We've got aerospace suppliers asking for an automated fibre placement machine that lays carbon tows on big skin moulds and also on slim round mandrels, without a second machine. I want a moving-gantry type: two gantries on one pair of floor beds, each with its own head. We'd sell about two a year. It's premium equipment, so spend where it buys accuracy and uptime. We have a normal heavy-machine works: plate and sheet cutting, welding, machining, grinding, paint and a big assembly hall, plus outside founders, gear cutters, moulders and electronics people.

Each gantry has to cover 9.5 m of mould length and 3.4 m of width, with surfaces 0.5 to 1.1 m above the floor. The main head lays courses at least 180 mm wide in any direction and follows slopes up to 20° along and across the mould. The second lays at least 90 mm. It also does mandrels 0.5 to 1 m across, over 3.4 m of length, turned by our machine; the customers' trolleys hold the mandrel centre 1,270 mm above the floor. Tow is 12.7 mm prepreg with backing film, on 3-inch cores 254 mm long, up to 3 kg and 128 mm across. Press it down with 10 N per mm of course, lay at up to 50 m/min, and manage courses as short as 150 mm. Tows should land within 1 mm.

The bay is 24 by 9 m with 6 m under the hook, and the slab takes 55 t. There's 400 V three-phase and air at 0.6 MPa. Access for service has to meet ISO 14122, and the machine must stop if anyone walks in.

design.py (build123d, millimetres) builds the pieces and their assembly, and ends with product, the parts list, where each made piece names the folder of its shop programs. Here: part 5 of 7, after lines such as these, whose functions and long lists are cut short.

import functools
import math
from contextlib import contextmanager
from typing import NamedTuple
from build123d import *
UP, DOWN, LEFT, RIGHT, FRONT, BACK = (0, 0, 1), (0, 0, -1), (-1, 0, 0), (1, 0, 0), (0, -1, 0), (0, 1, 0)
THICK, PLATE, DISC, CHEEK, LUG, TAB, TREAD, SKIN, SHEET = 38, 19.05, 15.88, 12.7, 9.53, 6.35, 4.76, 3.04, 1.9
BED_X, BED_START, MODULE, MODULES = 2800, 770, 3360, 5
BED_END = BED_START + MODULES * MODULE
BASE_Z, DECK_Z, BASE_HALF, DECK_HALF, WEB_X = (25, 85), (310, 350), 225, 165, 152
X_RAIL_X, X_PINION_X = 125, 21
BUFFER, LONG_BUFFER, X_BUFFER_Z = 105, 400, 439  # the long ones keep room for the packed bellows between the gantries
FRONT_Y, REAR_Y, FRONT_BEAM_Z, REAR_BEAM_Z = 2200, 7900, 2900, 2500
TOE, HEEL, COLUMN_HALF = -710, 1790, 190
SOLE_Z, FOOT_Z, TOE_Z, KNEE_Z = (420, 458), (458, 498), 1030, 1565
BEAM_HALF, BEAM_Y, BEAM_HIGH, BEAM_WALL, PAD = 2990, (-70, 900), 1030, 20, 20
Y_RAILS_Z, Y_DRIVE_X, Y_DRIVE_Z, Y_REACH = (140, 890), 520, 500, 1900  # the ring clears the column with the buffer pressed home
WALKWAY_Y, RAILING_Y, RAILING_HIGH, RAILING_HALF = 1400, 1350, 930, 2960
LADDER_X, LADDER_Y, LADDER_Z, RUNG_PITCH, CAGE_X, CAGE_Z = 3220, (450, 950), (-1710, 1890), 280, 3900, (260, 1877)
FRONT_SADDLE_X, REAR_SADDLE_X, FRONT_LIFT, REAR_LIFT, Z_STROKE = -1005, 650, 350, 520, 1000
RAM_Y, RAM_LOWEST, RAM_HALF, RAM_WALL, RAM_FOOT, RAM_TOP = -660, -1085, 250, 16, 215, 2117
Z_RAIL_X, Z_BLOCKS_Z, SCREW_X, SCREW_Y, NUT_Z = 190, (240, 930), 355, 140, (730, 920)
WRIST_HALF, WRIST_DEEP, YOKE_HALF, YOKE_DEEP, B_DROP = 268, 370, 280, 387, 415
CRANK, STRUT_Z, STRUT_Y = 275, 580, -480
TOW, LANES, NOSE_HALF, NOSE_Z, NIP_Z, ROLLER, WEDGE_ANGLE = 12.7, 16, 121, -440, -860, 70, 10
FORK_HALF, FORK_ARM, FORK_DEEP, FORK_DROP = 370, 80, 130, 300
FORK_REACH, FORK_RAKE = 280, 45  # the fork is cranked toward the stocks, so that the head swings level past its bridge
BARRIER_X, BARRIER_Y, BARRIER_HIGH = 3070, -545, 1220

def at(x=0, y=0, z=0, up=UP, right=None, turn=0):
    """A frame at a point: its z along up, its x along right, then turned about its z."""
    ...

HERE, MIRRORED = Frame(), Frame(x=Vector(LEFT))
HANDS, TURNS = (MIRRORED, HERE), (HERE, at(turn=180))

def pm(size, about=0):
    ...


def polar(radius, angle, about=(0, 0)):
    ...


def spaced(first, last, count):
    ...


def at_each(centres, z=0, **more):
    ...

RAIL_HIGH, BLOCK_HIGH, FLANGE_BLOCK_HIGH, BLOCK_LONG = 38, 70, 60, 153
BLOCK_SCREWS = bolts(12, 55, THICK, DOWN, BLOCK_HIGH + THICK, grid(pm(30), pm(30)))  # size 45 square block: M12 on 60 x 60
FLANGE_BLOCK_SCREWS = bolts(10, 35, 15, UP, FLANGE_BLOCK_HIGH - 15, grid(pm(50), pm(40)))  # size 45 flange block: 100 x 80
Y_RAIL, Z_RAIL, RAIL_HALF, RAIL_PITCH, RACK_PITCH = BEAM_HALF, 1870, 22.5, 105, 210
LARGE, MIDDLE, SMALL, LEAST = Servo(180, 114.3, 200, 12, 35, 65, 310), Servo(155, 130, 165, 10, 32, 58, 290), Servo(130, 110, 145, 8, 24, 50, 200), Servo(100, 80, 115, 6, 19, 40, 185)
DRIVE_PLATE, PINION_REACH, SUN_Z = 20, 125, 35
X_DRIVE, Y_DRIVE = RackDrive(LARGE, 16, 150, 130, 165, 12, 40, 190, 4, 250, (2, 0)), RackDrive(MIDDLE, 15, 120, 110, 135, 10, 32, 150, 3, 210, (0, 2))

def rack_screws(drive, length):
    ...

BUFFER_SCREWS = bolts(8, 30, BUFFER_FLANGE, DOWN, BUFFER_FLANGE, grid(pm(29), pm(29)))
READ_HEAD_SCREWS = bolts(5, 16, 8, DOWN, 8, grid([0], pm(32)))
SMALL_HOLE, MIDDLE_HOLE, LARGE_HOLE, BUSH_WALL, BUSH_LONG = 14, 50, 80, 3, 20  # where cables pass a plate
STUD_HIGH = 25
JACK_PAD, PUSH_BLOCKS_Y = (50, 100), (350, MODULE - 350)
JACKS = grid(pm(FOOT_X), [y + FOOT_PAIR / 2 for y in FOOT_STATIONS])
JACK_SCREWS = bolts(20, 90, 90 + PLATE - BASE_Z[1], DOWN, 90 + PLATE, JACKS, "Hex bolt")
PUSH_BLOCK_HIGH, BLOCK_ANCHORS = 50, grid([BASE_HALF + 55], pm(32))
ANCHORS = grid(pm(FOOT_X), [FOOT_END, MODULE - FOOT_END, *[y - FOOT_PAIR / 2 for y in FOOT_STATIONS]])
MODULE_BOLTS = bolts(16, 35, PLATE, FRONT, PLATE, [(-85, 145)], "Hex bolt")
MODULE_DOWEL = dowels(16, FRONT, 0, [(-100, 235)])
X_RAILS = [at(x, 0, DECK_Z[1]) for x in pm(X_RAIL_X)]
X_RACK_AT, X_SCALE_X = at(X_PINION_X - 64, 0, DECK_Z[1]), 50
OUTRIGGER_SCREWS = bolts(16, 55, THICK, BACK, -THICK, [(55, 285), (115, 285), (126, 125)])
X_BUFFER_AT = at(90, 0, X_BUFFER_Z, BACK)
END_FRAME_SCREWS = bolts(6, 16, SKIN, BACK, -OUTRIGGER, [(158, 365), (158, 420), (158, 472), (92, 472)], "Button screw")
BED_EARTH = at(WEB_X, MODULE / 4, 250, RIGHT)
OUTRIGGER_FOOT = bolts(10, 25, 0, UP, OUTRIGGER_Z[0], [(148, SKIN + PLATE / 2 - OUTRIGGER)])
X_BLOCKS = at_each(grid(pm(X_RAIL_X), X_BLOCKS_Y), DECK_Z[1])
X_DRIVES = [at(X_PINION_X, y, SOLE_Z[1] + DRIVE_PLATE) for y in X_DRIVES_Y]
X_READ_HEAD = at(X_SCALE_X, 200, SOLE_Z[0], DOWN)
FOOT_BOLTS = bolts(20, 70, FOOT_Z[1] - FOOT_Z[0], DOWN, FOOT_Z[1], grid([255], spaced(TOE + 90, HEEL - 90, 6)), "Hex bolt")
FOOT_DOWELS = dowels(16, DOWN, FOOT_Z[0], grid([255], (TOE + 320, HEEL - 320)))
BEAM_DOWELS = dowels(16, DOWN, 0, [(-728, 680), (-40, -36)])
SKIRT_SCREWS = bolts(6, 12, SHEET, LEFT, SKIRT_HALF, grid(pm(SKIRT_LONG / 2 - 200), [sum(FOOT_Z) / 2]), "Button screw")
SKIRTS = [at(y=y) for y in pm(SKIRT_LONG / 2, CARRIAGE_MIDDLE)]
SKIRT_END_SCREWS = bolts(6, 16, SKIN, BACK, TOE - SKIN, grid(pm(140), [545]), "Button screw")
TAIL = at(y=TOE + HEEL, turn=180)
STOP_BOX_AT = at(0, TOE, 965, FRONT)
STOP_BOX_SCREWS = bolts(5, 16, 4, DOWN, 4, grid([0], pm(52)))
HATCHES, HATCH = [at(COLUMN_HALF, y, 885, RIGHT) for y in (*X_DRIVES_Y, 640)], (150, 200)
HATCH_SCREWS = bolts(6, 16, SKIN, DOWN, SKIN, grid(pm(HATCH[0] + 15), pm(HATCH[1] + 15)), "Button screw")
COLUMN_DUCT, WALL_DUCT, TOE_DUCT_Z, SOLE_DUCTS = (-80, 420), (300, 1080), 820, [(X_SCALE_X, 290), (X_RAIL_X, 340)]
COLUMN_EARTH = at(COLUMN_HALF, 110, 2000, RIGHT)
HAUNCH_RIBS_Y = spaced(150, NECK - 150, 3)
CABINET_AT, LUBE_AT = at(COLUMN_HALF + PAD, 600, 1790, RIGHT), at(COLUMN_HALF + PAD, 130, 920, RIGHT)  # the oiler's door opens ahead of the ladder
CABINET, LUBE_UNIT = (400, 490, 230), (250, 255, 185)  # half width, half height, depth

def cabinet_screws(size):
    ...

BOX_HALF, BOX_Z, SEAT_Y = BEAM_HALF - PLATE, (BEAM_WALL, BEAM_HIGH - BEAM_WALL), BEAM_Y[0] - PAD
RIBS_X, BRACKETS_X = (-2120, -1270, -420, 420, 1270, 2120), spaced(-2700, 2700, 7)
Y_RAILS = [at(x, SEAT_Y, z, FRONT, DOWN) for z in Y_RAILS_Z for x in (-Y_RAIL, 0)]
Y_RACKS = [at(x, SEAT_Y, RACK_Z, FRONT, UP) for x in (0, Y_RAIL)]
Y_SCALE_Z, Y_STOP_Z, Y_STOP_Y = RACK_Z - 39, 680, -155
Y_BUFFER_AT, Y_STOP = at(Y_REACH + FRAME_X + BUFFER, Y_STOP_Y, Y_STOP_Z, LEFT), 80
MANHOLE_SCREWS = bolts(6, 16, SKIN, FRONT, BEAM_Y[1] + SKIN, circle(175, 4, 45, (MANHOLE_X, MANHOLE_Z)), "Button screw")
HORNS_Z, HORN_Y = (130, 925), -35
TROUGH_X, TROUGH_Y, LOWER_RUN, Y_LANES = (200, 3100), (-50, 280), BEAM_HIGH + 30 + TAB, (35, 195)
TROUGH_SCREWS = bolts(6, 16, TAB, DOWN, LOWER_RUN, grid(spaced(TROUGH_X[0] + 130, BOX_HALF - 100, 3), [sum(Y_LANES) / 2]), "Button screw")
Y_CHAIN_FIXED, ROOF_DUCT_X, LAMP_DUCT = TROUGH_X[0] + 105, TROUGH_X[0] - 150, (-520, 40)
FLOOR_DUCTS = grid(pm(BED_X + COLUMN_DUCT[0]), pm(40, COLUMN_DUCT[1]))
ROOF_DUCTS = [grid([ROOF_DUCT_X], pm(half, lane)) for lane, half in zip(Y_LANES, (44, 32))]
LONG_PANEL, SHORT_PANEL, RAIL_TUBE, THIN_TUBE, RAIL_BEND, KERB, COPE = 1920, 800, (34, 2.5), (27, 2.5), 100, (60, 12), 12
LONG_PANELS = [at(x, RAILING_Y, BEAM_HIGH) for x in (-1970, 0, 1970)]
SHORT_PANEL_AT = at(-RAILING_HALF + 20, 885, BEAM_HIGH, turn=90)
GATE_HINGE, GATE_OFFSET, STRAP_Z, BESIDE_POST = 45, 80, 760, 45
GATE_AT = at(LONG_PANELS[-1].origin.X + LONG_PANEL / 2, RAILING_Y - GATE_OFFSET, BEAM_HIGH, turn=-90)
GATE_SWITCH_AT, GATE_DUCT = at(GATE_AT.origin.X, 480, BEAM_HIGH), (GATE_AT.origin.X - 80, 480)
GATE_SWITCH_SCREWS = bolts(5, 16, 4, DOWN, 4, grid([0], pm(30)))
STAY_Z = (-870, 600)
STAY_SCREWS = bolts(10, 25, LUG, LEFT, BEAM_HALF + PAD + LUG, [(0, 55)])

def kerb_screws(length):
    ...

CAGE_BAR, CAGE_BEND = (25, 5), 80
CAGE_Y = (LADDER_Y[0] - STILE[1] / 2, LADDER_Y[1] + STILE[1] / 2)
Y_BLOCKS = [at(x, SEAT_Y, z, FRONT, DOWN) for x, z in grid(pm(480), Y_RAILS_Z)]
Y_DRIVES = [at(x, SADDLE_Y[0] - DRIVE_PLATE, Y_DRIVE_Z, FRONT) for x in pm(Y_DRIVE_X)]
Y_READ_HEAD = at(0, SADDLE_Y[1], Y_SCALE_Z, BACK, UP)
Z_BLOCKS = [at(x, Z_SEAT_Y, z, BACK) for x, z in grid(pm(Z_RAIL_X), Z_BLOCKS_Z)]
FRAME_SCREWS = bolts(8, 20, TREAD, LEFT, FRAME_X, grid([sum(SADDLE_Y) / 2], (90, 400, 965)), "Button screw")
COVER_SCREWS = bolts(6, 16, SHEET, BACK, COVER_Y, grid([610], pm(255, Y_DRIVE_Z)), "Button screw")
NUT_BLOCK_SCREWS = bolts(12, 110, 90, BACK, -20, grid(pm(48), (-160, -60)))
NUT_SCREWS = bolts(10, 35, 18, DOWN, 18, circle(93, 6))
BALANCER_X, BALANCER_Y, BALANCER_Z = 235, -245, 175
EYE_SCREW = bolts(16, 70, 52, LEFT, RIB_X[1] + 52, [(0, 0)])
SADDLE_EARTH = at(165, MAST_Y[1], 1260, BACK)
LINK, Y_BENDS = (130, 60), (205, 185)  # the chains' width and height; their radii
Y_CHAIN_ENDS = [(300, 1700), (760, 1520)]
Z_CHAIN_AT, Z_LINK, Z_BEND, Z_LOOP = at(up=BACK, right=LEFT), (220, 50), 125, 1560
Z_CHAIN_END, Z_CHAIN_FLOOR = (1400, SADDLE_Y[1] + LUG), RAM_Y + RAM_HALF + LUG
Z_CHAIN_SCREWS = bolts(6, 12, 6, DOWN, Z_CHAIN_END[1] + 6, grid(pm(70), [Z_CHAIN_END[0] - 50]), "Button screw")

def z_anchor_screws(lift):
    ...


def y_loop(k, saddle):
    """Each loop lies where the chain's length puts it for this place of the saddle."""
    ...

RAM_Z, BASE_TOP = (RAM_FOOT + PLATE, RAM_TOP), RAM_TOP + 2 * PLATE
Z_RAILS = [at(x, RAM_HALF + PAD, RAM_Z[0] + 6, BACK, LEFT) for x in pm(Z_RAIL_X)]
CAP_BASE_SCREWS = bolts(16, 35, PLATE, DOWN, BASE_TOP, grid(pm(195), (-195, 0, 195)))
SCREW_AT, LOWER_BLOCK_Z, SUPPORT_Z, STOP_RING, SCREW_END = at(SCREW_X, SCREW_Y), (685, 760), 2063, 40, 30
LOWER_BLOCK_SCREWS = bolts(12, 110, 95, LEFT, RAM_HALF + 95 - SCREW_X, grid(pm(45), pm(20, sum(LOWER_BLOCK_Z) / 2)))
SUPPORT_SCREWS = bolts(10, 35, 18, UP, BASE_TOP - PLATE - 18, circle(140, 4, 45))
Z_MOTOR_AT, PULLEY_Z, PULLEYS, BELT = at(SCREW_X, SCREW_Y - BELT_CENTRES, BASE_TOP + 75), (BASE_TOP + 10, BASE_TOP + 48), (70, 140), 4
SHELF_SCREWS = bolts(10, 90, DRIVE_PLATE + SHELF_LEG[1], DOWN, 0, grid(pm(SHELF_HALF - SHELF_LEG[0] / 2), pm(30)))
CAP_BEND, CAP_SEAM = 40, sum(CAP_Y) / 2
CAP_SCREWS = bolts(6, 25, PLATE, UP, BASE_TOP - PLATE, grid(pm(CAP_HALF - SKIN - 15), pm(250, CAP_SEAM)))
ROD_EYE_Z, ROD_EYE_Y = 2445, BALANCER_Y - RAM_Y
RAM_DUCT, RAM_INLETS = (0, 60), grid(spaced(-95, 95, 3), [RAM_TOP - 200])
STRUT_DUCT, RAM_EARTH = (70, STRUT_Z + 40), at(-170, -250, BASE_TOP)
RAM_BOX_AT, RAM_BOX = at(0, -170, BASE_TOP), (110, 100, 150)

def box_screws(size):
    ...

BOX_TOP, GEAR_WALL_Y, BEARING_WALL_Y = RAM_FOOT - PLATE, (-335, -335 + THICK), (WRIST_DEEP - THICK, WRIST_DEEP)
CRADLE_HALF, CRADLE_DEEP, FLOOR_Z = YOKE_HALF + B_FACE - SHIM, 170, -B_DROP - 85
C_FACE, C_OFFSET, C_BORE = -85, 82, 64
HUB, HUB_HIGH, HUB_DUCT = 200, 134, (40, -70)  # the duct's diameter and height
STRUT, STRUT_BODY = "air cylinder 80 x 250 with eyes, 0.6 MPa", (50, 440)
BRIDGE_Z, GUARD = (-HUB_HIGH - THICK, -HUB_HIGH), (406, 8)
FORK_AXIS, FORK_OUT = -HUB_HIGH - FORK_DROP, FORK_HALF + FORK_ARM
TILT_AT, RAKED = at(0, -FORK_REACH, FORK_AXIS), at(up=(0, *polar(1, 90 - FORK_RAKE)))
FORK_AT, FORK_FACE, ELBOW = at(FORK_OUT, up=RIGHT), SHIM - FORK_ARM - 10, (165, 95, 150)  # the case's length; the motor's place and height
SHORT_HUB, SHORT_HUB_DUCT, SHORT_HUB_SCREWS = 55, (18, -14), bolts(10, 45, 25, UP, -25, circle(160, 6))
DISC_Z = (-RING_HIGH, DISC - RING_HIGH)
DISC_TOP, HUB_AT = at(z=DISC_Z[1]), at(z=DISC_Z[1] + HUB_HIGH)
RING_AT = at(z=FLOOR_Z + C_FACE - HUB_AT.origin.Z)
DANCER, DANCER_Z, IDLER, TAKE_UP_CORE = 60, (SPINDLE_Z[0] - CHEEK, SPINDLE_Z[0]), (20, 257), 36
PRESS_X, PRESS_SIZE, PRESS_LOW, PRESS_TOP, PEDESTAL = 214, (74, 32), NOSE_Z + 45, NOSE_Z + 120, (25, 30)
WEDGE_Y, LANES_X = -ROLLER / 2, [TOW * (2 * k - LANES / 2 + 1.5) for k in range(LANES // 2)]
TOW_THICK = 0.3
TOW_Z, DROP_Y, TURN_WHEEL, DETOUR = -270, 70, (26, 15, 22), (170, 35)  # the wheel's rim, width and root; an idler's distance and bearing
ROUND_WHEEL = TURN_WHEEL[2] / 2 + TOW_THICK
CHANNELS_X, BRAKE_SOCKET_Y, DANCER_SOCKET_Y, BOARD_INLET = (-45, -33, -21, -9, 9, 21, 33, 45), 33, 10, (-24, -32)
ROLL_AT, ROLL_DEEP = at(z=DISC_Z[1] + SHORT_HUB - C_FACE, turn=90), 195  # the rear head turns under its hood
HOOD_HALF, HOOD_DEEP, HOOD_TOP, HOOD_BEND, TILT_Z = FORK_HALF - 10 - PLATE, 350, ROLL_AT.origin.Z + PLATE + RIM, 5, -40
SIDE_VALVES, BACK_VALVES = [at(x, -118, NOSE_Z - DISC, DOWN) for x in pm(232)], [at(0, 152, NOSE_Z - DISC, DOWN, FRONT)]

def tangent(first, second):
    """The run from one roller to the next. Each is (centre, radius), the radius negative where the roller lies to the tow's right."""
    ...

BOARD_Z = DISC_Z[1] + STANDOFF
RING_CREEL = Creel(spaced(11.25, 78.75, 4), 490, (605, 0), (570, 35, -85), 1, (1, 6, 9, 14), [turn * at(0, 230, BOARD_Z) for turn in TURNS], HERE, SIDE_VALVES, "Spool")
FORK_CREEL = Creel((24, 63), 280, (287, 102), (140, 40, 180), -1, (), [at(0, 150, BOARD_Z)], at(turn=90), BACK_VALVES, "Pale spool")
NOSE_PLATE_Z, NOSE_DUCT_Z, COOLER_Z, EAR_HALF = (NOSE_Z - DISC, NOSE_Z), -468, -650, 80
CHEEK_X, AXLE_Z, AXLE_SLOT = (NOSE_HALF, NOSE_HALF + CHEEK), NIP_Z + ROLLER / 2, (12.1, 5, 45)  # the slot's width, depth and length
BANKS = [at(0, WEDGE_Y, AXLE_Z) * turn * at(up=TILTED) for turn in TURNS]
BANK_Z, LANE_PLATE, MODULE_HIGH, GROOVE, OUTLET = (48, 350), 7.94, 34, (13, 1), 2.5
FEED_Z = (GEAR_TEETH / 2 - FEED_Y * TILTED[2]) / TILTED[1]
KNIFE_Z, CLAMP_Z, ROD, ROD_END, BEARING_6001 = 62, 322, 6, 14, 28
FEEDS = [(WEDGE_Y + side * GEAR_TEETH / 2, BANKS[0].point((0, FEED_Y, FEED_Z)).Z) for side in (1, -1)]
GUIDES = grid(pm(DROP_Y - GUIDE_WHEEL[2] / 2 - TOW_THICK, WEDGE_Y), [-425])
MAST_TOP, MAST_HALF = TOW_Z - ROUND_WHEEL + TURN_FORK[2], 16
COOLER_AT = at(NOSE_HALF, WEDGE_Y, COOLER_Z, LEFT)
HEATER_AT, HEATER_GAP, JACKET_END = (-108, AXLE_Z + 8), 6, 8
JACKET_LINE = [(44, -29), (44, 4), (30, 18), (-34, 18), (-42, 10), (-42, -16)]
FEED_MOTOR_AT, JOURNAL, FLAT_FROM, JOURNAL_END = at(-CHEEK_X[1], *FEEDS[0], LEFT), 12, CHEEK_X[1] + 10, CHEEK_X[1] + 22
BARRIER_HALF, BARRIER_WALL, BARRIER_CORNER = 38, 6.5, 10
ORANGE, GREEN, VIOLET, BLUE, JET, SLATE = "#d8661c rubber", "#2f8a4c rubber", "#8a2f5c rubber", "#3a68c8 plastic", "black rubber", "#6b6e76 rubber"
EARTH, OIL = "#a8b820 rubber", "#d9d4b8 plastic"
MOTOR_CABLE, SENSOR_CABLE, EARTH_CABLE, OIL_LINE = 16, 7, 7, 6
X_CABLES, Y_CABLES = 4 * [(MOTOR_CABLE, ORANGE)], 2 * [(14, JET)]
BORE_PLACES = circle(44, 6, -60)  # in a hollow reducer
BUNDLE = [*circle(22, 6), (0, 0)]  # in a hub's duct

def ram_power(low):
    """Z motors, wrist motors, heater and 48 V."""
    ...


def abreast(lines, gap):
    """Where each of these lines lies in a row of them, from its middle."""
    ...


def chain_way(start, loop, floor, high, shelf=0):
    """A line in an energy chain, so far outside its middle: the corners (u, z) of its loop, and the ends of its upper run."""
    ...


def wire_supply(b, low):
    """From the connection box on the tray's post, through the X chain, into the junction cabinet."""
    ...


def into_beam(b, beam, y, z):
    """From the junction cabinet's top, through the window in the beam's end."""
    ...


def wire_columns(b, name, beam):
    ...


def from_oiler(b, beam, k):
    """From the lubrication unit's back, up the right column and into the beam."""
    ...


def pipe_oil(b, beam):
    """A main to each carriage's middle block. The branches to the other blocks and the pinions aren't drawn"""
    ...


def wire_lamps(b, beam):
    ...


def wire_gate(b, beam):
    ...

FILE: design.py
def wire_saddle(b, low, y_axis, z_axis, beam, saddle_x, lift):
    """Through the Y chains to the Y motors and read head, and on through the Z chain to the box in the cap."""
    saddle, ram = at(saddle_x, 0, beam), at(saddle_x, RAM_Y, beam + RAM_LOWEST + lift)
    lay = functools.partial(b.lay, frame=saddle, body=y_axis)
    arch, ((_, leg_y), _) = chain_way(Z_CHAIN_END, (Z_LOOP + lift / 2, Z_BEND), Z_CHAIN_FLOOR, Z_LINK[1])
    row = [*ram_power(low), (EARTH_CABLE, EARTH), (16, GREEN), (16, BLUE), (10, SLATE)]
    places, under, share = abreast(row, 3), Z_CHAIN_END[0] - 170, len(row) // len(RAM_INLETS)

    def to_motor(k):
        x, y = pm(600)[k], -110 - 20 * k
        return (*Y_CABLES[k], (115 + 18 * k, 1200), lay((115 + 18 * k, y, 1120), (x, y, 1120), (x, -500, 1120)) + b.plugs[f"{y_axis} {k + 1} motor"])

    def to_ram(k):
        x, (hole, z), back, top = places[k], RAM_INLETS[k // share], arch[0][1] - RAM_Y, BASE_TOP + 90
        inlet = hole + abreast(row[k - k % share :][:share], 0.2)[k % share]
        chain = lay((x, leg_y, under)) + lay(*[(x, v, u) for u, v in arch[::-1]], bend=Z_BEND)
        inside = [(x, back, RAM_TOP - 80), (inlet, back, z - 6), (inlet, 115, z - 6), (0.9 * x, 115, z + 150), (0.9 * x, 115, top), (0.9 * x, RAM_BOX_AT.origin.Y + RAM_BOX[1], top)]
        return (*row[k], (x, under), chain + b.lay(*inside, frame=ram, body=z_axis))

    stud, oiled = SADDLE_EARTH.point((0, 0, STUD_HIGH)), Y_BLOCKS[1].point((0, BLOCK_LONG / 2, 50))
    *power, earth, feedback, air, controls = map(to_ram, range(len(row)))
    b.cable(EARTH_CABLE, EARTH, lay(stud, stud + Vector(0, 100, 0), (earth[2][0], stud.Y + 100, under)) + earth[3])
    to_stud = (EARTH_CABLE, EARTH, (stud.X, stud.Z), lay(stud))
    read_head = (SENSOR_CABLE, GREEN, (-120, under), lay((-120, -138, 1200), (-120, -138, Y_SCALE_Z), (-22, -138, Y_SCALE_Z)))
    oil = (OIL_LINE, OIL, (-140, under), lay((-140, oiled.Y, 1200), (-140, oiled.Y, oiled.Z + 60), oiled + Vector(60, 0, 0), oiled))
    shelves = [(0, 9, [*power[:3], to_motor(0), to_motor(1)]), (0, -9, power[3:]), (1, 0, [oil, feedback, to_stud, read_head, air, controls])]
    lines = [(lane, shelf, offset, line) for lane, shelf, own in shelves for offset, line in zip(abreast(own, 3), own)]
    for k, (lane, shelf, offset, (d, finish, (x, drop), end)) in enumerate(lines):
        y, inside = Y_LANES[lane] + offset, 370 + 20 * k
        duct = (ROOF_DUCT_X + shelf, ROOF_DUCTS[lane][offset > 0][1] + offset - math.copysign(20, offset))
        loop, moving = chain_way(Y_CHAIN_ENDS[lane], y_loop(lane, saddle_x), LOWER_RUN, LINK[1], shelf)
        z = loop[0][1]
        feed = from_oiler(b, beam, 1) + b.lay((300, COLUMN_DUCT[1] - 34, beam + 290)) if finish == OIL else into_beam(b, beam, inside, 400) + b.lay((-200, inside, beam + 400))
        fixed = b.lay((*duct, 750), (*duct, z), (TROUGH_X[0], y, z), (Y_CHAIN_FIXED, y, z), frame=at(z=beam))
        chain = lay(*[(u, y, v) for u, v in loop], bend=Y_BENDS[lane] + shelf) + lay(*[(u, y, v) for u, v in moving], (x, y, moving[-1][1]), (x, y, drop))
        b.cable(d, finish, feed + fixed + chain + end)
    for side, sign in zip(("left", "right"), pm(1)):
        plug_z = Z_MOTOR_AT.origin.Z + LARGE.plug()[2]
        way = [(RAM_BOX[0], -120, BASE_TOP + 100), (190, -120, BASE_TOP + 100), (190, 60, plug_z), (SCREW_X, 60, plug_z)]
        b.cable(MOTOR_CABLE, ORANGE, b.lay(*[(sign * x, y, z) for x, y, z in way], frame=ram, body=z_axis) + b.plugs[f"{z_axis} {side} motor"][1:])
    stud = RAM_EARTH.point((0, 0, STUD_HIGH))
    b.cable(EARTH_CABLE, EARTH, b.lay((-RAM_BOX[0], stud.Y, stud.Z + 60), stud + Vector(0, 0, 60), stud, frame=ram, body=z_axis))
    return ram


def down_ram(b, x, y, z):
    """From the top of the box in the cap, down the ram."""
    top, lane = BASE_TOP + RAM_BOX[2], RAM_BOX_AT.origin.Y + y
    return b.lay((x, lane, top), (x, lane, top + 110), (x, y + 20, top + 110), (x, y + 20, RAM_TOP - 300), (x, y, z))


def behind_wedge(side, k):
    """From a valve terminal behind the wedge, round one cheek: the first corners of that side's k-th line."""
    valve = BACK_VALVES[0].origin
    x, y, z = side * (CHEEK_X[1] + 16 + 9 * k), valve.Y - 26 + 9 * k, valve.Z - 12
    return [(side * 70, y, z), (x, y, z), (x, 10 * k, z)]


def head_lines(b, who, creel):
    """What ends on the nose: for each line its size, finish, place in the hollow C axis and way from there."""
    lay = functools.partial(b.lay, frame=creel.nose, body=f"{who} compaction")
    valve, motor, (heater_y, heater_z) = creel.valves[-1].origin, FEED_MOTOR_AT.point((0, -48, 178)), HEATER_AT
    beside = lambda x: [(x, 10, valve.Z - 12), (x, valve.Y + 70, valve.Z - 12)]
    to_valves = lambda side: [(d, finish, beside(side * (valve.X + 30 * k)) if valve.X else behind_wedge(side, 3 + k)[1::-1]) for k, (d, finish) in enumerate([(8, GREEN), (10, BLUE)])]
    heater = (8, JET, [(185, 40, -560), (185, 40, -750), (185, heater_y - 100, -750), (60, heater_y - 100, heater_z), (60, heater_y + JACKET_LINE[-1][0], heater_z)])
    ends = [*to_valves(1), heater, (9, ORANGE, [motor + Vector(0, 0, 35), motor]), *(to_valves(-1) if valve.X else [])]
    lines = []
    for (d, finish, end), (x, y), (dy, dz) in zip(ends, BORE_PLACES, 2 * [(13, -2), (0, -14), (-13, -2)]):
        side, z = math.copysign(1, x), NOSE_DUCT_Z + dz
        spot = creel.nose.point((x, y, 0))
        down = lay((x, y + WEDGE_Y, MAST_TOP + 35), (x, y + WEDGE_Y, z + 40), (side * 70, WEDGE_Y + dy, z), (side * (CHEEK_X[1] + 38), WEDGE_Y + dy, z), *end)
        lines.append((d, finish, (spot.X, spot.Y), b.lay((spot.X, spot.Y, DISC_Z[0] - 20)) + down))
    return lines


def thread_tows(b, who, creel):
    """Each tow: off its spool, round its dancer, over its turn wheel, past its guide wheel, down its lane and under the roller."""
    lay = functools.partial(b.lay, frame=creel.nose, body=f"{who} compaction")
    level = Vector(0, 0, TOW_Z)
    for way, take_up, wheel, (x, y) in zip(creel.rollers(), creel.stations()[1], creel.turn_wheels(), creel.drops()):
        runs = [tangent(*pair) for pair in zip(way, way[1:])]
        flat = [runs[0][0]]
        for (centre, r), (_, on), (off, _) in zip(way[1:], runs, runs[1:]):
            quarter = math.copysign((on - centre).get_angle(off - centre), r) / 4
            flat += [centre + (on - centre).rotate(Axis.Z, k * quarter) / math.cos(math.radians(quarter)) for k in (1, 3)]
        bank = BANKS[y < WEDGE_Y]
        lane = [bank.point((x * bank.x.X, -0.25, z)) for z in (BANK_Z[1] + 30, BANK_Z[0] - 10)]
        under = [(x, *polar(ROLLER / 2 + 0.7, angle, (0, AXLE_Z))) for angle in range(180, 271, 15)]
        b.cable(TOW_THICK, "black plastic", b.lay(*[p + level for p in flat]) + lay(wheel.point((-ROUND_WHEEL, 0, ROUND_WHEEL)), (x, y, GUIDES[0][1] - 2), *lane, *under))
        b.cable(0.1, "#c9cddb plastic", b.lay(*[p + level for p in tangent(way[0], (take_up.origin, TAKE_UP_CORE / 2))]))


def pipe_nose(b, who, creel):
    """From the valves to the lane cylinders, the compaction cylinders, the cooler and the heater's jacket."""
    lay = functools.partial(b.lay, frame=creel.nose, body=f"{who} compaction")
    (valve_x, valve_y, valve_z), inlet, (heater_y, heater_z) = creel.valves[-1].origin, COOLER_AT.point((0, 0, 88)), HEATER_AT
    low = valve_z - 12
    for bank, valve in zip(BANKS, (creel.valves[-1], creel.valves[0])):
        sign = bank.x.X
        for k, x in enumerate(creel.lanes()):
            for row, z in enumerate((CLAMP_Z, FEED_Z, KNIFE_Z)):
                port, ahead = valve.point((25 - 25 * row, sign * (60.5 - 11 * k), 55)), bank.point((x, (125 if valve_x else 94) + 4 * k, z))
                round_cheek = [(CHEEK_X[1] + 35 + 5 * row, y, ahead.Z) for y in (port.Y, ahead.Y) if sign < 0]
                b.cable(4, BLUE, lay(port, port + Vector(0, 0, -25), *([(port.X, ahead.Y, ahead.Z)] if valve_x else round_cheek), ahead, bank.point((x, 63, z))))
        for k, z in enumerate((PRESS_LOW + 15, PRESS_TOP - 15)):
            end = PRESS_X + PRESS_SIZE[0]
            start = [(sign * (valve_x + 52), -60 - 15 * k, low)] if valve_x else behind_wedge(sign, 1 + k)
            b.cable(6, BLUE, lay(*start, (sign * (end + 36), start[-1][1], low)) + b.lay((sign * (end + 36), 0, z), (sign * end, 0, z), frame=creel.nose))
    past_feeds = [(CHEEK_X[1] + 16, NOSE_DUCT_Z + 3), (85, NOSE_DUCT_Z + 3), (113, FEEDS[0][1] + 35), (113, FEEDS[0][1] - 45), (inlet.X, FEEDS[0][1] - 45), (inlet.X, inlet.Z + 16)]
    start = [(valve_x - 52, -60, NOSE_DUCT_Z + 3)] if valve_x else behind_wedge(1, 0)[:2]
    b.cable(6, BLUE, lay(*start, *[(x, WEDGE_Y, z) for x, z in past_feeds]))
    start = [(-195, valve_y + 70, low), (-195, 70, low)] if valve_x else behind_wedge(-1, 0)[:2]
    b.cable(6, BLUE, lay(*start, (-160, 40, -750), (-160, heater_y - 100, -750), (-60, heater_y - 100, heater_z), (-60, heater_y + JACKET_LINE[-1][0], heater_z)))


def round_hub(start, end):
    """Corners that take a wire from start to end round the middle of a creel."""
    sweep = math.degrees(math.atan2(start.X * end.Y - start.Y * end.X, start.X * end.X + start.Y * end.Y))
    steps = math.ceil(abs(sweep) / 40) or 1
    return [*[start.rotate(Axis.Z, sweep * k / steps) for k in range(steps)], end]


def wire_head(b, who, creel, board_way):
    """Gives the lines that pass the head's hollow axis. The bench stands at the creel's datum."""
    level, (spools, take_ups, dancers) = -16, creel.stations()
    for board in creel.boards:
        nearest = sorted(zip(spools, dancers), key=lambda pair: (pair[0].origin - board.origin).length)[: len(CHANNELS_X)]
        for x, (spool, dancer) in zip(CHANNELS_X, sorted(nearest, key=lambda pair: pair[0].origin.dot(board.x))):
            for frame, high, y in ((spool, 62, BRAKE_SOCKET_Y), (dancer, 50, DANCER_SOCKET_Y)):
                over = round_hub(board.point((x, y, level - BOARD_Z)), frame.point((0, 0, level)))
                b.cable(3, SLATE, b.lay(board.point((x, y, 8)), *over, frame.point((0, 0, DISC_Z[1] + high))))
    motors = [frame.point((0, 0, DISC_Z[1] + 76)) for frame in take_ups]
    air_port = lambda motor, toward, angle: motor + (toward - motor).normalized().rotate(Axis.Z, angle) * 21
    main = [(air_port(one, other, -55), air_port(other, one, 55)) for one, other in zip(motors, motors[1:])]
    for ends in main:
        b.cable(6, BLUE, b.lay(*ends))
    pipe_nose(b, who, creel)
    thread_tows(b, who, creel)
    lines, spots = head_lines(b, who, creel), [(0, 6), (0, -6), (8, 0)]
    for spot, board in zip(spots, creel.boards):
        way = [(*spot, board_way), (0, math.copysign(HUB / 2 + 10, board.origin.Y), board_way), board.point((*BOARD_INLET, board_way - BOARD_Z)), board.point((*BOARD_INLET, 12))]
        lines.append((8, SLATE, spot, b.lay(*way)))
    tee, (x, y) = min(((p + q) / 2 for p, q in main), key=lambda p: p.Y), spots[len(creel.boards)]
    return [*lines, (6, BLUE, (x, y), b.lay((x, y, board_way), (x, -130, board_way), tee + Vector(0, 40, 0), tee))]


def wire_front_wrist(b):
    """The bench stands at the ram's datum."""
    over, behind, (x, z), port = 145, 220, STRUT_DUCT, STRUT_Z - STRUT_BODY[1] + 18
    hose = b.lay((x + 10, STRUT_Y + 40, STRUT_Z - 90), (x + 10, STRUT_Y, port), (46, STRUT_Y, port), body="strut")
    b.cable(6, JET, down_ram(b, -70, -18, z) + b.lay((x, -150, z), (x, -RAM_HALF - 90, z)) + hose)
    b.cable(MOTOR_CABLE, ORANGE, down_ram(b, 70, -18, over) + b.lay((186, -18, over)) + b.plugs["A motor"])
    past_a = lambda x, y: down_ram(b, x, y, over) + b.lay((x, behind + y / 2, over), (x, behind + y / 2, -60)) + b.lay((x, behind + y / 2, -220), body="A")
    # The B motors' cables pass under the yoke's sides, whose upper edges close on the box as A tilts
    for side, sign in zip(("left", "right"), pm(1)):
        b.cable(12, ORANGE, past_a(sign * 36, 60) + b.lay(*[(sign * x, 330, -B_DROP) for x in (36, 450)], body="A") + b.plugs[f"B {side} motor"][1:])
    b.cable(10, ORANGE, past_a(0, 70) + b.plugs["C motor"])
    with b.on(RING_AT, "C"):
        lines = wire_head(b, "front", RING_CREEL, HUB_AT.origin.Z + HUB_DUCT[1])
    for d, finish, (x, y), way in lines:
        b.cable(d, finish, past_a(x, y) + b.lay((x, y, -220), (x, y, FLOOR_Z), body="B") + way)


def wire_rear_wrist(b):
    fork, plug_z = at(z=BOX_TOP + C_FACE), BOX_TOP + PLATE + LEAST.plug()[2]
    head = fork * TILT_AT * at(z=-TILT_Z)
    on_fork, on_head = functools.partial(b.lay, frame=fork, body="rear C"), functools.partial(b.lay, frame=head, body="rear A")
    b.cable(10, ORANGE, down_ram(b, 0, 70, 700) + b.lay((0, 210, 550), (0, 210, plug_z)) + b.plugs["rear C motor"][1:])
    duct_z, ahead = HUB_DUCT[1], -FORK_DEEP - 30
    for side, sign in zip(("first", "second"), pm(-1)):
        out_of_hub = [(sign * x, y, z) for x, y, z in [(22, 0, 10), (11, 4, duct_z), (11, 160, duct_z), (130, 120, -118), (400, 0, -118)]]
        over_motor = [(sign * x, -FORK_REACH, -25) for x in (FORK_OUT, FORK_OUT + ELBOW[1] + 161)]
        b.cable(12, JET, down_ram(b, sign * 22, 0, BOX_TOP) + on_fork(*out_of_hub, *over_motor) + b.plugs[f"rear A {side} motor"])

    def to_head(x, y):
        """Out of the hub's side and down ahead of the bridge, under which the hood closes. A free loop from there takes the tilt's whole range."""
        return down_ram(b, x, y, BOX_TOP) + on_fork((x, y, duct_z - y), (x, ahead + y, duct_z - y), (x, ahead + y, BRIDGE_Z[0])) + on_head((x, FORK_REACH + ahead + y, TILT_Z + 125 - y))

    b.cable(10, ORANGE, to_head(*BUNDLE[-1]) + on_head((-C_OFFSET - LEAST.plug()[1] - 70, FORK_REACH + ahead, TILT_Z + 125)) + b.plugs["rear roll motor"])
    with b.on(head, "rear roll"):
        lines = wire_head(b, "rear", FORK_CREEL, DISC_Z[1] + SHORT_HUB + SHORT_HUB_DUCT[1])
    for (d, finish, (x, y), way), spot in zip(lines, BUNDLE):
        b.cable(d, finish, to_head(*spot) + on_head((x, y, 175 - y), (x, y, ROLL_AT.origin.Z)) + way)


def wire_gantry(b, low, beam, saddle_x, lift):
    x_axis, y_axis, z_axis = [f"rear {axis}" if low else axis for axis in "XYZ"]
    wire_supply(b, low)
    wire_columns(b, x_axis, beam)
    pipe_oil(b, beam)
    wire_lamps(b, beam)
    wire_gate(b, beam)
    ram = wire_saddle(b, low, y_axis, z_axis, beam, saddle_x, lift)
    with b.on(ram * (MIRRORED if low else HERE), z_axis):
        (wire_rear_wrist if low else wire_front_wrist)(b)


def wire_barrier(b):
    """Over the floor and in under the bed's cover."""
    x, bed = -BARRIER_HALF - 12, BED_X - BARRIER_X
    b.cable(14, JET, b.lay((x, 17, 170), (x, 90, 170), (-260, 160, 110), (-330, 330, 7), (bed, 700, 7), (bed, BED_START - BARRIER_Y - 200, 7), (bed, BED_START - BARRIER_Y - 100, 190), (bed, BED_START - BARRIER_Y + 100, 190)))


def wire_far_barrier(b):
    """Down to the floor duct."""
    x = -BARRIER_HALF - 12
    b.cable(14, JET, b.lay((x, 17, 170), (x, 140, 170), (x, 140, 0)))


def wire_stop_button(b, frame):
    """From a button that stands still, down to the floor duct."""
    high = frame.origin.Z
    b.cable(SENSOR_CABLE, JET, b.lay((28, -44, 10), (28, 150 - high, 10), (28, 70 - high, 130), (28, -high, 130), frame=frame))


def wire_stock(b, name):
    """Up from the floor duct."""
    plug = b.plugs[f"{name} motor"]
    body, bend, _ = plug[0]
    b.cable(MOTOR_CABLE, JET, [(body, Vector(bend.X, bend.Y, 0), None), *plug])


def to_foundation(b, frame):
    """From an earthing stud to the foundation's earth conductor."""
    stud, elbow = frame.point((0, 0, STUD_HIGH)), frame.point((0, 0, STUD_HIGH + 120))
    b.cable(EARTH_CABLE, EARTH, b.lay(stud, elbow, (elbow.X, elbow.Y, 0)))


# ---------------------------------------------------------------- putting it together

SHIFT = 120  # how far a small piece is drawn back before it is free
BEAM_BOLT_WAYS = [[(-600, 0, 0), (0, -1400, 0)], [(0, -600, 0)], [(-900, 0, 0), (0, -1400, 0)]]


SERVOS = {"Large": (LARGE, "Large"), "Middle": (MIDDLE, "Middle"), "Small": (SMALL, "Small"), "Swing": (SMALL, "Small"), "Least": (LEAST, "Least")}


def place_motor(b, name, joint):
    """A servo whose face is z = 0: its case and rotor, the rotor's joint and the last bend of its cable."""
    size, rotor = SERVOS[name]
    b.joint(joint, "hinge", b.body, (0, 0, 0), UP)
    b.plugs[joint] = b.lay(Vector(size.plug()) + Vector(0, 70, 0), size.plug())
    return [b.place(f"{name} servo"), b.place(f"{rotor} rotor", body=joint)]


def fit_motor(b, name, frame, joint, sleeve, follows, ratio, output):
    """A servo keyed into a reducer's input sleeve; its rotor follows the joint that it drives."""
    with b.on(frame):
        case, rotor = place_motor(b, name, joint)
        b.step([case, rotor], UP, SHIFT)
        b.screw(SERVOS[name][0].screws())
    b.add("couples", {"follows": joint, "drive": follows, "ratio": ratio, "between": [sleeve, output], "unit": True})
    return [case, rotor]


def fit_rack_drive(b, axis, drive, motor, frame, name, slide, rack_copy, sense):
    with b.on(frame):
        with b.aside("rack drive", UP, PINION_REACH + 10):
            b.put(f"{axis} drive plate")
            unit = [b.place(f"{axis} gearbox"), b.place(f"{axis} gearbox output", body=f"{name} pinion"), b.place(f"{axis} gearbox input", at(z=drive.long), f"{name} motor")]
            b.step(unit, UP, PINION_REACH + 10)
            b.screw(drive.screws())
            wheel = b.put(f"{axis} pinion", HERE, DOWN, SHIFT, body=f"{name} pinion", press=unit[1])
        b.screw(drive.plate_screws())
        b.joint(f"{name} pinion", "hinge", b.body, (0, 0, 0), UP)
    b.add("couples", {"follows": f"{name} pinion", "drive": slide, "ratio": sense * 360 / (100 * drive.module), "between": [wheel, rack_copy], "unit": True})
    return lambda: fit_motor(b, motor, frame * at(z=drive.long), f"{name} motor", unit[2], f"{name} pinion", drive.ratio, unit[1])


def fit_bushes(b, size, frames, plate):
    b.put_all(f"{size} bush", frames, frames[0].z, BUSH_LONG + 5, glue=plate)


def fit_stop_button(b, frame):
    b.step([b.place("Stop box", frame), b.place("Stop button", frame)], frame.z, SHIFT)
    b.screw(STOP_BOX_SCREWS, [frame])


def lay_bed(b):
    """One line of modules with rails, rack and scale. Gives its racks."""
    racks, decks, last_end = [], [], None
    for k in range(MODULES):
        with b.on(at(y=BED_START + k * MODULE)):
            far = at(y=MODULE, turn=180)
            pads = b.put_all("Levelling pad", at_each(JACKS))
            if k:
                b.pin(MODULE_DOWEL, last_end)
            with b.aside("bed module", BACK):
                base = b.put("Bed base")
                ends = b.put_all("Bed end", [HERE, far], weld=base)
                b.put("Bed rib", at(y=MODULE / 2), weld=base)
                webs = [b.put("Bed web", end * hand, (end * hand).x, weld=[base, plate]) for end, plate in zip((HERE, far), ends) for hand in HANDS]
                decks.append(b.put("Bed deck", weld=webs + ends))
                b.put("X shoulder", X_RAILS[1], weld=decks[-1])
                if k == MODULES - 1:
                    b.put("Earth stud", BED_EARTH, RIGHT, SHIFT, weld=webs[1])
                    to_foundation(b, BED_EARTH)
                if k:
                    b.pin(MODULE_DOWEL, ends[0], TURNS[1:])
            last_end = ends[1]
            b.screw(JACK_SCREWS)
            for turn in TURNS if k else ():
                b.screw(MODULE_BOLTS, [turn], travel=45, then=[(-200, 0, 0)])
            for hand in HANDS:
                blocks = [hand * at(y=y) for y in PUSH_BLOCKS_Y]
                b.lists["mounted"] += b.put_all("Push block", blocks, hand.x)
                b.lists["mounted"] += b.put_all("Block anchor", [frame * hole for frame in blocks for hole in at_each(BLOCK_ANCHORS)], travel=SHIFT)
            anchors = b.put_all("Bed anchor", at_each(ANCHORS), travel=SHIFT)
            b.lists["mounted"] += anchors
            b.steps.append({"put": [b.place("Grout", glue=[base, *pads, *anchors])], "in_place": "poured"})
            racks.append(b.put("X rack", X_RACK_AT))
            b.screw(rack_screws(X_DRIVE, MODULE), [X_RACK_AT])
    whole = [("X rail", BED_START + (k + 0.5) * MODULE) for k in range(MODULES - 1)]
    for name, y in [("X end rail", BED_START), *whole, ("X end rail", BED_END - MODULE / 2)]:
        b.put_all(name, [at(y=y) * frame for frame in X_RAILS])
    b.put("X scale", at(X_SCALE_X, BED_START, DECK_Z[1]), glue=decks)
    return racks

def fit_outriggers(b):
    buffers = []
    for hand in HANDS:
        with b.on(hand):
            with b.aside("outrigger", FRONT):
                channel = b.put("Outrigger")
                b.put("Outrigger root", HERE, BACK, weld=channel)
                b.put("Outrigger tip", HERE, FRONT, weld=channel)
                b.put("Levelling foot", at(*OUTRIGGER_FOOT.heads[0][:2]), DOWN, SHIFT)
                buffers.append(b.put("Buffer", X_BUFFER_AT, BACK))
                b.screw(BUFFER_SCREWS, [X_BUFFER_AT])
            b.screw(OUTRIGGER_SCREWS, travel=80, then=[(-85, 0, 0), (0, 0, 600)])
    frame = b.put("Bellows end", HERE, FRONT)
    b.screw(END_FRAME_SCREWS, HANDS)
    return buffers[1], frame


def weld_column(b, beam, low):
    name = lambda part: f"Low {part}" if low else part.capitalize()
    bars = b.put_all("Foot bar", HANDS)
    outer = b.put("Foot outer", weld=bars[1])
    inner = b.put("Foot inner", weld=bars[0])
    toe = b.put("Toe plate", HERE, FRONT, weld=[outer, inner])
    b.put("Heel plate", HERE, BACK, weld=[outer, inner])
    upper = b.put(name("column outer"), weld=outer)
    back = b.put(name("column back"), HERE, LEFT, weld=[outer, upper])
    diaphragm = b.put("Column diaphragm", HERE, LEFT, weld=upper)
    leaning = b.put(name("column inner"), HERE, LEFT, weld=[inner, back])
    front = b.put(name("column front"), HERE, FRONT, weld=[upper, diaphragm, leaning])
    b.put("Instep plate", HERE, Vector(0, TOE_Z - KNEE_Z, -TOE).normalized(), weld=[outer, leaning])
    cheek = b.put(name("haunch cheek"), weld=upper)
    b.put(name("haunch plate"), weld=[front, cheek])
    gable = b.put(name("column gable"), HERE, LEFT, weld=cheek)
    b.put(name("column roof"), weld=[upper, gable])
    flange = b.put("Column flange", at(z=beam), weld=[upper, front, cheek])
    lip = b.put("Haunch lip", at(z=beam), LEFT, weld=flange)
    b.put_all("Haunch rib", [at(0, y, beam) for y in HAUNCH_RIBS_Y], LEFT, weld=[flange, lip])
    return outer, upper, toe, flange


def stand_column(b, name, hand, beam, rack_copy, low):
    """Blocks, sole, X drives, column and skirts on one bed."""
    side, found = ("left", "right")[hand is HERE], {}
    for frame in X_BLOCKS[::-1]:
        b.put("Guide block", frame, FRONT, BED_END - REAR_Y + 2000 if low else FRONT_Y + 2000)
    with b.aside("sole"):
        found["sole"] = b.put("Carriage sole")
        fit_bushes(b, "Small", at_each(SOLE_DUCTS, SOLE_Z[1]), found["sole"])
        b.put("Read head", X_READ_HEAD, DOWN)
        b.screw(READ_HEAD_SCREWS, [X_READ_HEAD])
        found["buffer"] = b.put("Long buffer", at(X_RAIL_X, HEEL, X_BUFFER_Z, BACK), BACK, SHIFT)
    b.screw(BLOCK_SCREWS, X_BLOCKS)
    for k, frame in enumerate(X_DRIVES):
        found["motor"] = fit_rack_drive(b, "X", X_DRIVE, "Large", frame, f"{name} {side} {k + 1}", name, rack_copy(frame), hand.x.X)()
    box, box_at, box_size = ("Junction cabinet", CABINET_AT, CABINET) if hand is MIRRORED else ("Lubrication unit", LUBE_AT, LUBE_UNIT)
    b.pin(FOOT_DOWELS, found["sole"], HANDS)
    with b.aside("column", UP, 700):
        outer, upper, toe, flange = weld_column(b, beam, low)
        for u, v, _ in cabinet_screws(box_size).heads:
            pad = box_at * at(u, v)
            b.put("Mounting pad", pad, RIGHT, SHIFT, weld=upper if pad.origin.Z > KNEE_Z else outer)
        if hand is HERE:
            for y in LADDER_Y:
                b.put("Mounting pad", at(COLUMN_HALF + PAD, y, beam + STAY_Z[0] + 55, RIGHT), RIGHT, SHIFT, weld=upper)
        else:
            b.put("Earth stud", COLUMN_EARTH, RIGHT, SHIFT, weld=upper)
    b.screw(FOOT_BOLTS, HANDS)
    b.pin(BEAM_DOWELS, flange, [at(z=beam)])
    fit_bushes(b, "Large", [at(COLUMN_HALF, *WALL_DUCT, RIGHT)], outer)
    for frame in HATCHES:
        b.put("Hatch", frame, RIGHT, SHIFT)
    b.screw(HATCH_SCREWS, HATCHES)
    for flank in HANDS:
        for frame in SKIRTS:
            b.put("Skirt", flank * frame, flank.x)
        b.screw(SKIRT_SCREWS, [flank * frame for frame in SKIRTS])
    found["ends"] = [b.put("Skirt end", frame, UP) for frame in (HERE, TAIL)]
    for frame in (HERE, TAIL):
        b.screw(SKIRT_END_SCREWS, [frame])
    fit_bushes(b, "Small", [at(0, TOE, TOE_DUCT_Z, FRONT)], toe)
    fit_stop_button(b, STOP_BOX_AT)
    b.put(box, box_at, RIGHT, SHIFT)
    b.screw(cabinet_screws(box_size), [box_at])
    return found


def build_beam(b):
    """The beam's weldment, with rails, rack and scale. Gives its racks and buffers."""
    floor = b.put("Beam floor")
    face = b.put("Beam face", weld=floor)
    b.put_all("Beam rib", [at(x) for x in RIBS_X], weld=[floor, face])
    backs = [b.put("Beam back", hand, BACK, weld=floor) for hand in HANDS]
    roof = b.put("Beam roof", weld=[face, *backs])
    ends = [b.put("Beam end", hand, hand.way(LEFT), weld=[floor, face, roof, back]) for hand, back in zip(HANDS, backs[::-1])]
    seats = b.put_all("Y rail seat", [at(z=z - Y_RAILS_Z[0]) for z in Y_RAILS_Z], FRONT, weld=face)
    b.put("Y shoulder", Y_RAILS[0], FRONT, weld=seats[0])
    seat = b.put("Y rack seat", HERE, FRONT, weld=face)
    b.put_all("Y stop", HANDS, FRONT, weld=face)
    for hand, end in zip(HANDS, ends[::-1]):
        b.put_all("Beam horn", [hand * at(z=z - HORNS_Z[0]) for z in HORNS_Z], hand.x, weld=end)
    b.put("Mounting pad", at(BEAM_HALF + PAD, LADDER_Y[0], STAY_Z[1] + 55, RIGHT), RIGHT, SHIFT, weld=ends[0])
    b.put("Landing", HERE, RIGHT, weld=ends[0])
    b.put_all("Trough sleeper", [at(head[0]) for head in TROUGH_SCREWS.heads], weld=roof)
    brackets = [b.put("Walkway bracket", at(x), BACK, weld=backs[x >= 0]) for x in BRACKETS_X]
    walkways = [b.put("Walkway", hand, weld=[roof, *own]) for hand, own in zip(HANDS, (brackets[:4], brackets[3:]))]
    fit_bushes(b, "Middle", at_each(FLOOR_DUCTS, up=DOWN), floor)
    fit_bushes(b, "Small", [at(*LAMP_DUCT, up=DOWN)], floor)
    for size, centres in zip(("Large", "Middle", "Small"), (*ROOF_DUCTS, [GATE_DUCT])):
        fit_bushes(b, size, at_each(centres, BEAM_HIGH), roof)
    b.put_all("Beam cover", HANDS, BACK, SHIFT)
    b.screw(MANHOLE_SCREWS, HANDS)
    for frame in Y_RAILS:
        b.put("Y rail", frame, FRONT)
    racks = [b.put("Y rack", frame, FRONT) for frame in Y_RACKS]
    b.screw(rack_screws(Y_DRIVE, Y_RAIL), Y_RACKS)
    b.put("Y scale", at(-Y_REACH - 100, SEAT_Y, Y_SCALE_Z, FRONT, DOWN), FRONT, glue=seat)
    buffers = [b.put("Saddle buffer", hand * Y_BUFFER_AT, hand.way(LEFT)) for hand in HANDS]
    for hand in HANDS:
        b.screw(BUFFER_SCREWS, [hand * Y_BUFFER_AT], then=[(-300, 0, 0)])
    return racks, walkways[1], buffers


def weld_panel(b, size, length, bays):
    """Gives its hoop, and the kerb that it stands on."""
    frame = b.put(f"{size} hoop")
    posts = b.put_all("Railing post", [at(x) for x in spaced(*pm(length / 2), bays + 1)[1:-1]], DOWN, weld=frame)
    uprights = [frame, *posts, frame]
    for k in range(bays):
        b.put("Knee rail" if size == "Long" else "End knee rail", at((k + 0.5) * length / bays - length / 2, 0, RAILING_HIGH / 2), DOWN, RAILING_HIGH, weld=uprights[k : k + 2])
    foot = b.put(f"{size} kerb", HERE, DOWN, weld=[frame, *posts])
    b.put(f"{size} toe board", HERE, BACK, weld=foot)
    return frame, foot


def fit_railing(b, gate, walkway):
    for frame, size, length, bays in [(SHORT_PANEL_AT, "Short", SHORT_PANEL, 2), *[(f, "Long", LONG_PANEL, 3) for f in LONG_PANELS]]:
        with b.on(frame):
            with b.aside("railing"):
                last, _ = weld_panel(b, size, length, bays)
            b.screw(kerb_screws(length), then=[(0, -150, 0)])
    b.put("Gate switch", GATE_SWITCH_AT, travel=SHIFT)
    b.screw(GATE_SWITCH_SCREWS, [GATE_SWITCH_AT])
    with b.on(GATE_AT):
        with b.aside("gate"):
            with b.on(at(SHORT_PANEL / 2, 0, GATE_HINGE), gate):
                _, foot = weld_panel(b, "Short", SHORT_PANEL, 2)
            unit = [b.place("Gate pivot", weld=walkway), b.place("Gate shoe", body=gate, weld=foot)]
            b.step(unit, DOWN, SHIFT)
        b.put("Gate strap", HERE, RIGHT, 150, weld=last)
        b.joint(gate, "hinge", b.body, (0, 0, 10), DOWN if b.right_handed() else UP, range=[0, 85], holds_by=unit)


def fit_ladder(b):
    stays = [(y, STAY_Z[0]) for y in LADDER_Y] + [(LADDER_Y[0], STAY_Z[1])]
    with b.aside("ladder", RIGHT):
        stiles = b.put_all("Stile", [at(LADDER_X, y) for y in LADDER_Y])
        b.put_all("Rung", [at(LADDER_X, 0, z) for z in range(BEAM_HIGH - THIN_TUBE[0] // 2, LADDER_Z[0], -RUNG_PITCH)], RIGHT, weld=stiles)
        for y, z in stays:
            stay = b.put("Ladder stay", at(0, y, z), LEFT, weld=stiles[y == LADDER_Y[1]])
            b.put("Stay foot", at(0, y, z), LEFT, weld=stay)
        hoops = b.put_all("Cage hoop", [at(z=z) for z in spaced(*CAGE_Z, 5)], RIGHT, weld=stiles)
        for frame in [*[at(x, CAGE_Y[0]) for x in (3440, 3680)], *[at(x, CAGE_Y[1], turn=180) for x in (3440, 3680)], *[at(CAGE_X - CAGE_BAR[1], y, turn=90) for y in pm(130, sum(CAGE_Y) / 2)]]:
            b.put("Cage bar", frame, UP, 2000, weld=hoops)
    b.screw(STAY_SCREWS, [at(0, y, z) for y, z in stays])


def hang_saddle(b):
    for frame in Y_BLOCKS:
        b.put("Guide block", frame, RIGHT, 2 * BEAM_HALF)
    with b.aside("saddle", FRONT):
        plate = b.put("Saddle plate")
        ribs = b.put_all("Saddle rib", HANDS, FRONT, weld=plate)
        b.put_all("Cover post", [hand * at(x, 0, z) for hand in HANDS for x, _, z in COVER_SCREWS.heads], FRONT, weld=plate)
        tower = b.put("Saddle tower", HERE, FRONT, weld=ribs)
        b.put_all("Nut seat", HANDS, FRONT, weld=tower)
        mast = b.put("Chain mast", HERE, BACK, weld=[plate, ribs[1]])
        b.put("Z chain stand", HERE, BACK, weld=plate)
        b.put("Upper shelf", HERE, BACK, weld=mast)
        b.put("Lower shelf", HERE, BACK, weld=mast)
        b.put("Earth stud", SADDLE_EARTH, BACK, SHIFT, weld=mast)
        b.put("Read head", Y_READ_HEAD, BACK)
        b.screw(READ_HEAD_SCREWS, [Y_READ_HEAD])
        b.put_all("Flange block", Z_BLOCKS, FRONT)
        b.screw(FLANGE_BLOCK_SCREWS, Z_BLOCKS)
    b.screw(BLOCK_SCREWS, Y_BLOCKS)


def drive_saddle(b, name, racks):
    """Y drives and covers. Gives the first motor and the frames that the bellows are bonded to."""
    motors, frames = [], []
    for k, (hand, frame) in enumerate(zip(HANDS, Y_DRIVES)):
        motor = fit_rack_drive(b, "Y", Y_DRIVE, "Middle", frame, f"{name} {k + 1}", name, racks[b.point(frame.origin)[0] > 0], -1 if b.right_handed() else 1)
        b.put("Saddle cover", hand, hand.x)
        b.screw(COVER_SCREWS, [hand])
        motors.append(motor())
        frames.append(b.put("Saddle frame", hand, hand.x, SHIFT))
        b.screw(FRAME_SCREWS, [hand])
    return motors[0], frames


def hang_ram(b, name, saddle, lift, who):
    """Ram, ball screws, balancers, Z drives and cap. The bench stands at the saddle's datum."""
    ram_at = at(0, RAM_Y, RAM_LOWEST + lift)
    with b.on(ram_at, name):
        with b.aside("ram", UP, 2200):
            foot = b.put("Ram foot")
            body = b.put("Ram tube", weld=foot)
            seats = b.put_all("Z rail seat", HANDS, BACK, weld=body)
            b.put("Z shoulder", Z_RAILS[1], BACK, weld=seats[1])
            b.put("Z chain pad", HERE, BACK, weld=body)
            head = b.put("Ram head", weld=[body, *seats])
            b.put_all("Balancer arm", HANDS, weld=head)
            if who == "Front":
                boss = b.put("Strut boss", at(z=STRUT_Z), FRONT, weld=body)
                b.put("Strut gusset", at(z=STRUT_Z), FRONT, weld=[body, boss])
            fit_bushes(b, "Small", [at(x, -RAM_HALF, STRUT_DUCT[1], FRONT) for x in pm(STRUT_DUCT[0])][who == "Front" :], body)
            fit_bushes(b, "Large", [at(x, RAM_HALF, z, BACK) for x, z in RAM_INLETS], body)
            b.put_all("Z rail", Z_RAILS, BACK)
        b.joint(name, "slide", saddle, (0, RAM_HALF + PAD, 1200), UP, range=[-lift, Z_STROKE - lift])
    screws = []
    for side, hand in zip(("left", "right"), HANDS):
        turning = f"{name} {side} screw"
        with b.on(hand):
            with b.on(ram_at * SCREW_AT, name):
                nut_at = at(z=NUT_Z[1] - RAM_LOWEST - lift)
                with b.aside("ball screw", RIGHT, 300):
                    screw, nut = b.place("Ball screw", body=turning), b.place("Ball nut", nut_at, saddle)
                    b.step([screw, nut])
                    carrier = b.put("Nut block", nut_at, DOWN, 1200, body=saddle)
                    b.screw(NUT_SCREWS, [nut_at], body=saddle)
                    with b.aside("lower bearing", DOWN, 1000):
                        lower = b.put("Lower screw block")
                        low_ring = b.put("Long stop ring", at(z=LOWER_BLOCK_Z[1]), glue=lower)
                        b.add("slings", [b.put(f"{who} boot", HERE, glue=[lower, carrier]), name, saddle])
                    b.step([b.place("Screw bearing outer", press=lower), b.place("Screw bearing inner", body=turning, press=screw)], DOWN, SHIFT)
                    with b.aside("upper bearing", UP, 250):
                        support = b.place("Screw support")
                        b.step([support, b.place("Screw support inner", body=turning, press=screw)])
                        high_ring = b.put("Stop ring", at(z=SUPPORT_Z - STOP_RING), DOWN, glue=support)
                b.screw(LOWER_BLOCK_SCREWS)
                b.screw(NUT_BLOCK_SCREWS, [nut_at], body=saddle)
                b.joint(turning, "hinge", name, (0, 0, SUPPORT_Z + 30), UP)
                b.add("couples", {"follows": turning, "drive": name, "ratio": 360 / 20, "between": [screw, nut], "unit": True})
                screws.append(screw)
            foot_eye, rod_eye = at(0, BALANCER_Y, BALANCER_Z), ram_at * at(0, ROD_EYE_Y, ROD_EYE_Z)
            b.step([b.place("Balancer", foot_eye, saddle), b.place("Balancer rod", rod_eye, name)], RIGHT, 300)
            b.screw(EYE_SCREW, [foot_eye], body=saddle)
            b.screw(EYE_SCREW, [rod_eye], body=name)
    b.add("stops", {"joint": name, "at": -lift, "between": [high_ring, nut]})
    b.add("stops", {"joint": name, "at": Z_STROKE - lift, "between": [low_ring, carrier]})
    with b.on(ram_at, name):
        with b.aside("cap base", UP, SHIFT):
            b.put("Earth stud", RAM_EARTH, travel=SHIFT, weld=b.put("Cap base"))
        b.screw(CAP_BASE_SCREWS)
        for side, hand, screw in zip(("left", "right"), HANDS, screws):
            turning, motor = f"{name} {side} screw", f"{name} {side} motor"
            with b.on(hand):
                b.screw(SUPPORT_SCREWS, [SCREW_AT], travel=150, then=[(300, 0, 0)])
                large = b.put("Screw pulley", SCREW_AT, travel=SHIFT, body=turning, press=screw)
                with b.on(Z_MOTOR_AT):
                    b.put_all("Shelf leg", HANDS, travel=SHIFT)
                    b.put("Motor shelf", travel=SHIFT)
                    b.screw(SHELF_SCREWS)
                    with b.aside("Z motor", UP, SHIFT):
                        servo = place_motor(b, "Large", motor)
                        b.step(servo)
                        small = b.put("Motor pulley", at(z=-Z_MOTOR_AT.origin.Z), DOWN, SHIFT, body=motor, press=servo[1])
                    b.screw(LARGE.screws())
                belt = b.place("Z belt", SCREW_AT)
                b.steps.append({"put": [belt], "in_place": "wound"})
                b.add("couples", {"follows": motor, "drive": turning, "between": [small, large], "belt": belt})
        b.put("Ram box", RAM_BOX_AT)
        b.screw(box_screws(RAM_BOX), [RAM_BOX_AT])
        with b.aside("cap", UP, 450):
            walls = [b.put("Cap wall", at(0, CAP_SEAM) * TURNS[0])]
            walls.append(b.put("Cap wall", at(0, CAP_SEAM) * TURNS[1], FRONT, weld=walls[0]))
            for x, y, _ in CAP_SCREWS.heads:
                b.put("Cap lug", at(x, y), DOWN, SHIFT, weld=walls[y < CAP_SEAM])
            b.put("Cap lid", weld=walls)
        b.screw(CAP_SCREWS)
    with b.on(Z_CHAIN_AT):
        chain = b.place(f"{who} z chain")
        b.steps.append({"put": [chain], "in_place": "wound"})
        b.screw(Z_CHAIN_SCREWS, travel=80)
        b.screw(z_anchor_screws(lift), body=name, travel=80, then=[(900, 0, 0)])
        b.add("slings", [chain, saddle, name])
    b.add("drives", {"joint": name, "by": servo, "rated": 30500, "peak": 76000, "speed": 533, "brake": True})
    return ram_at
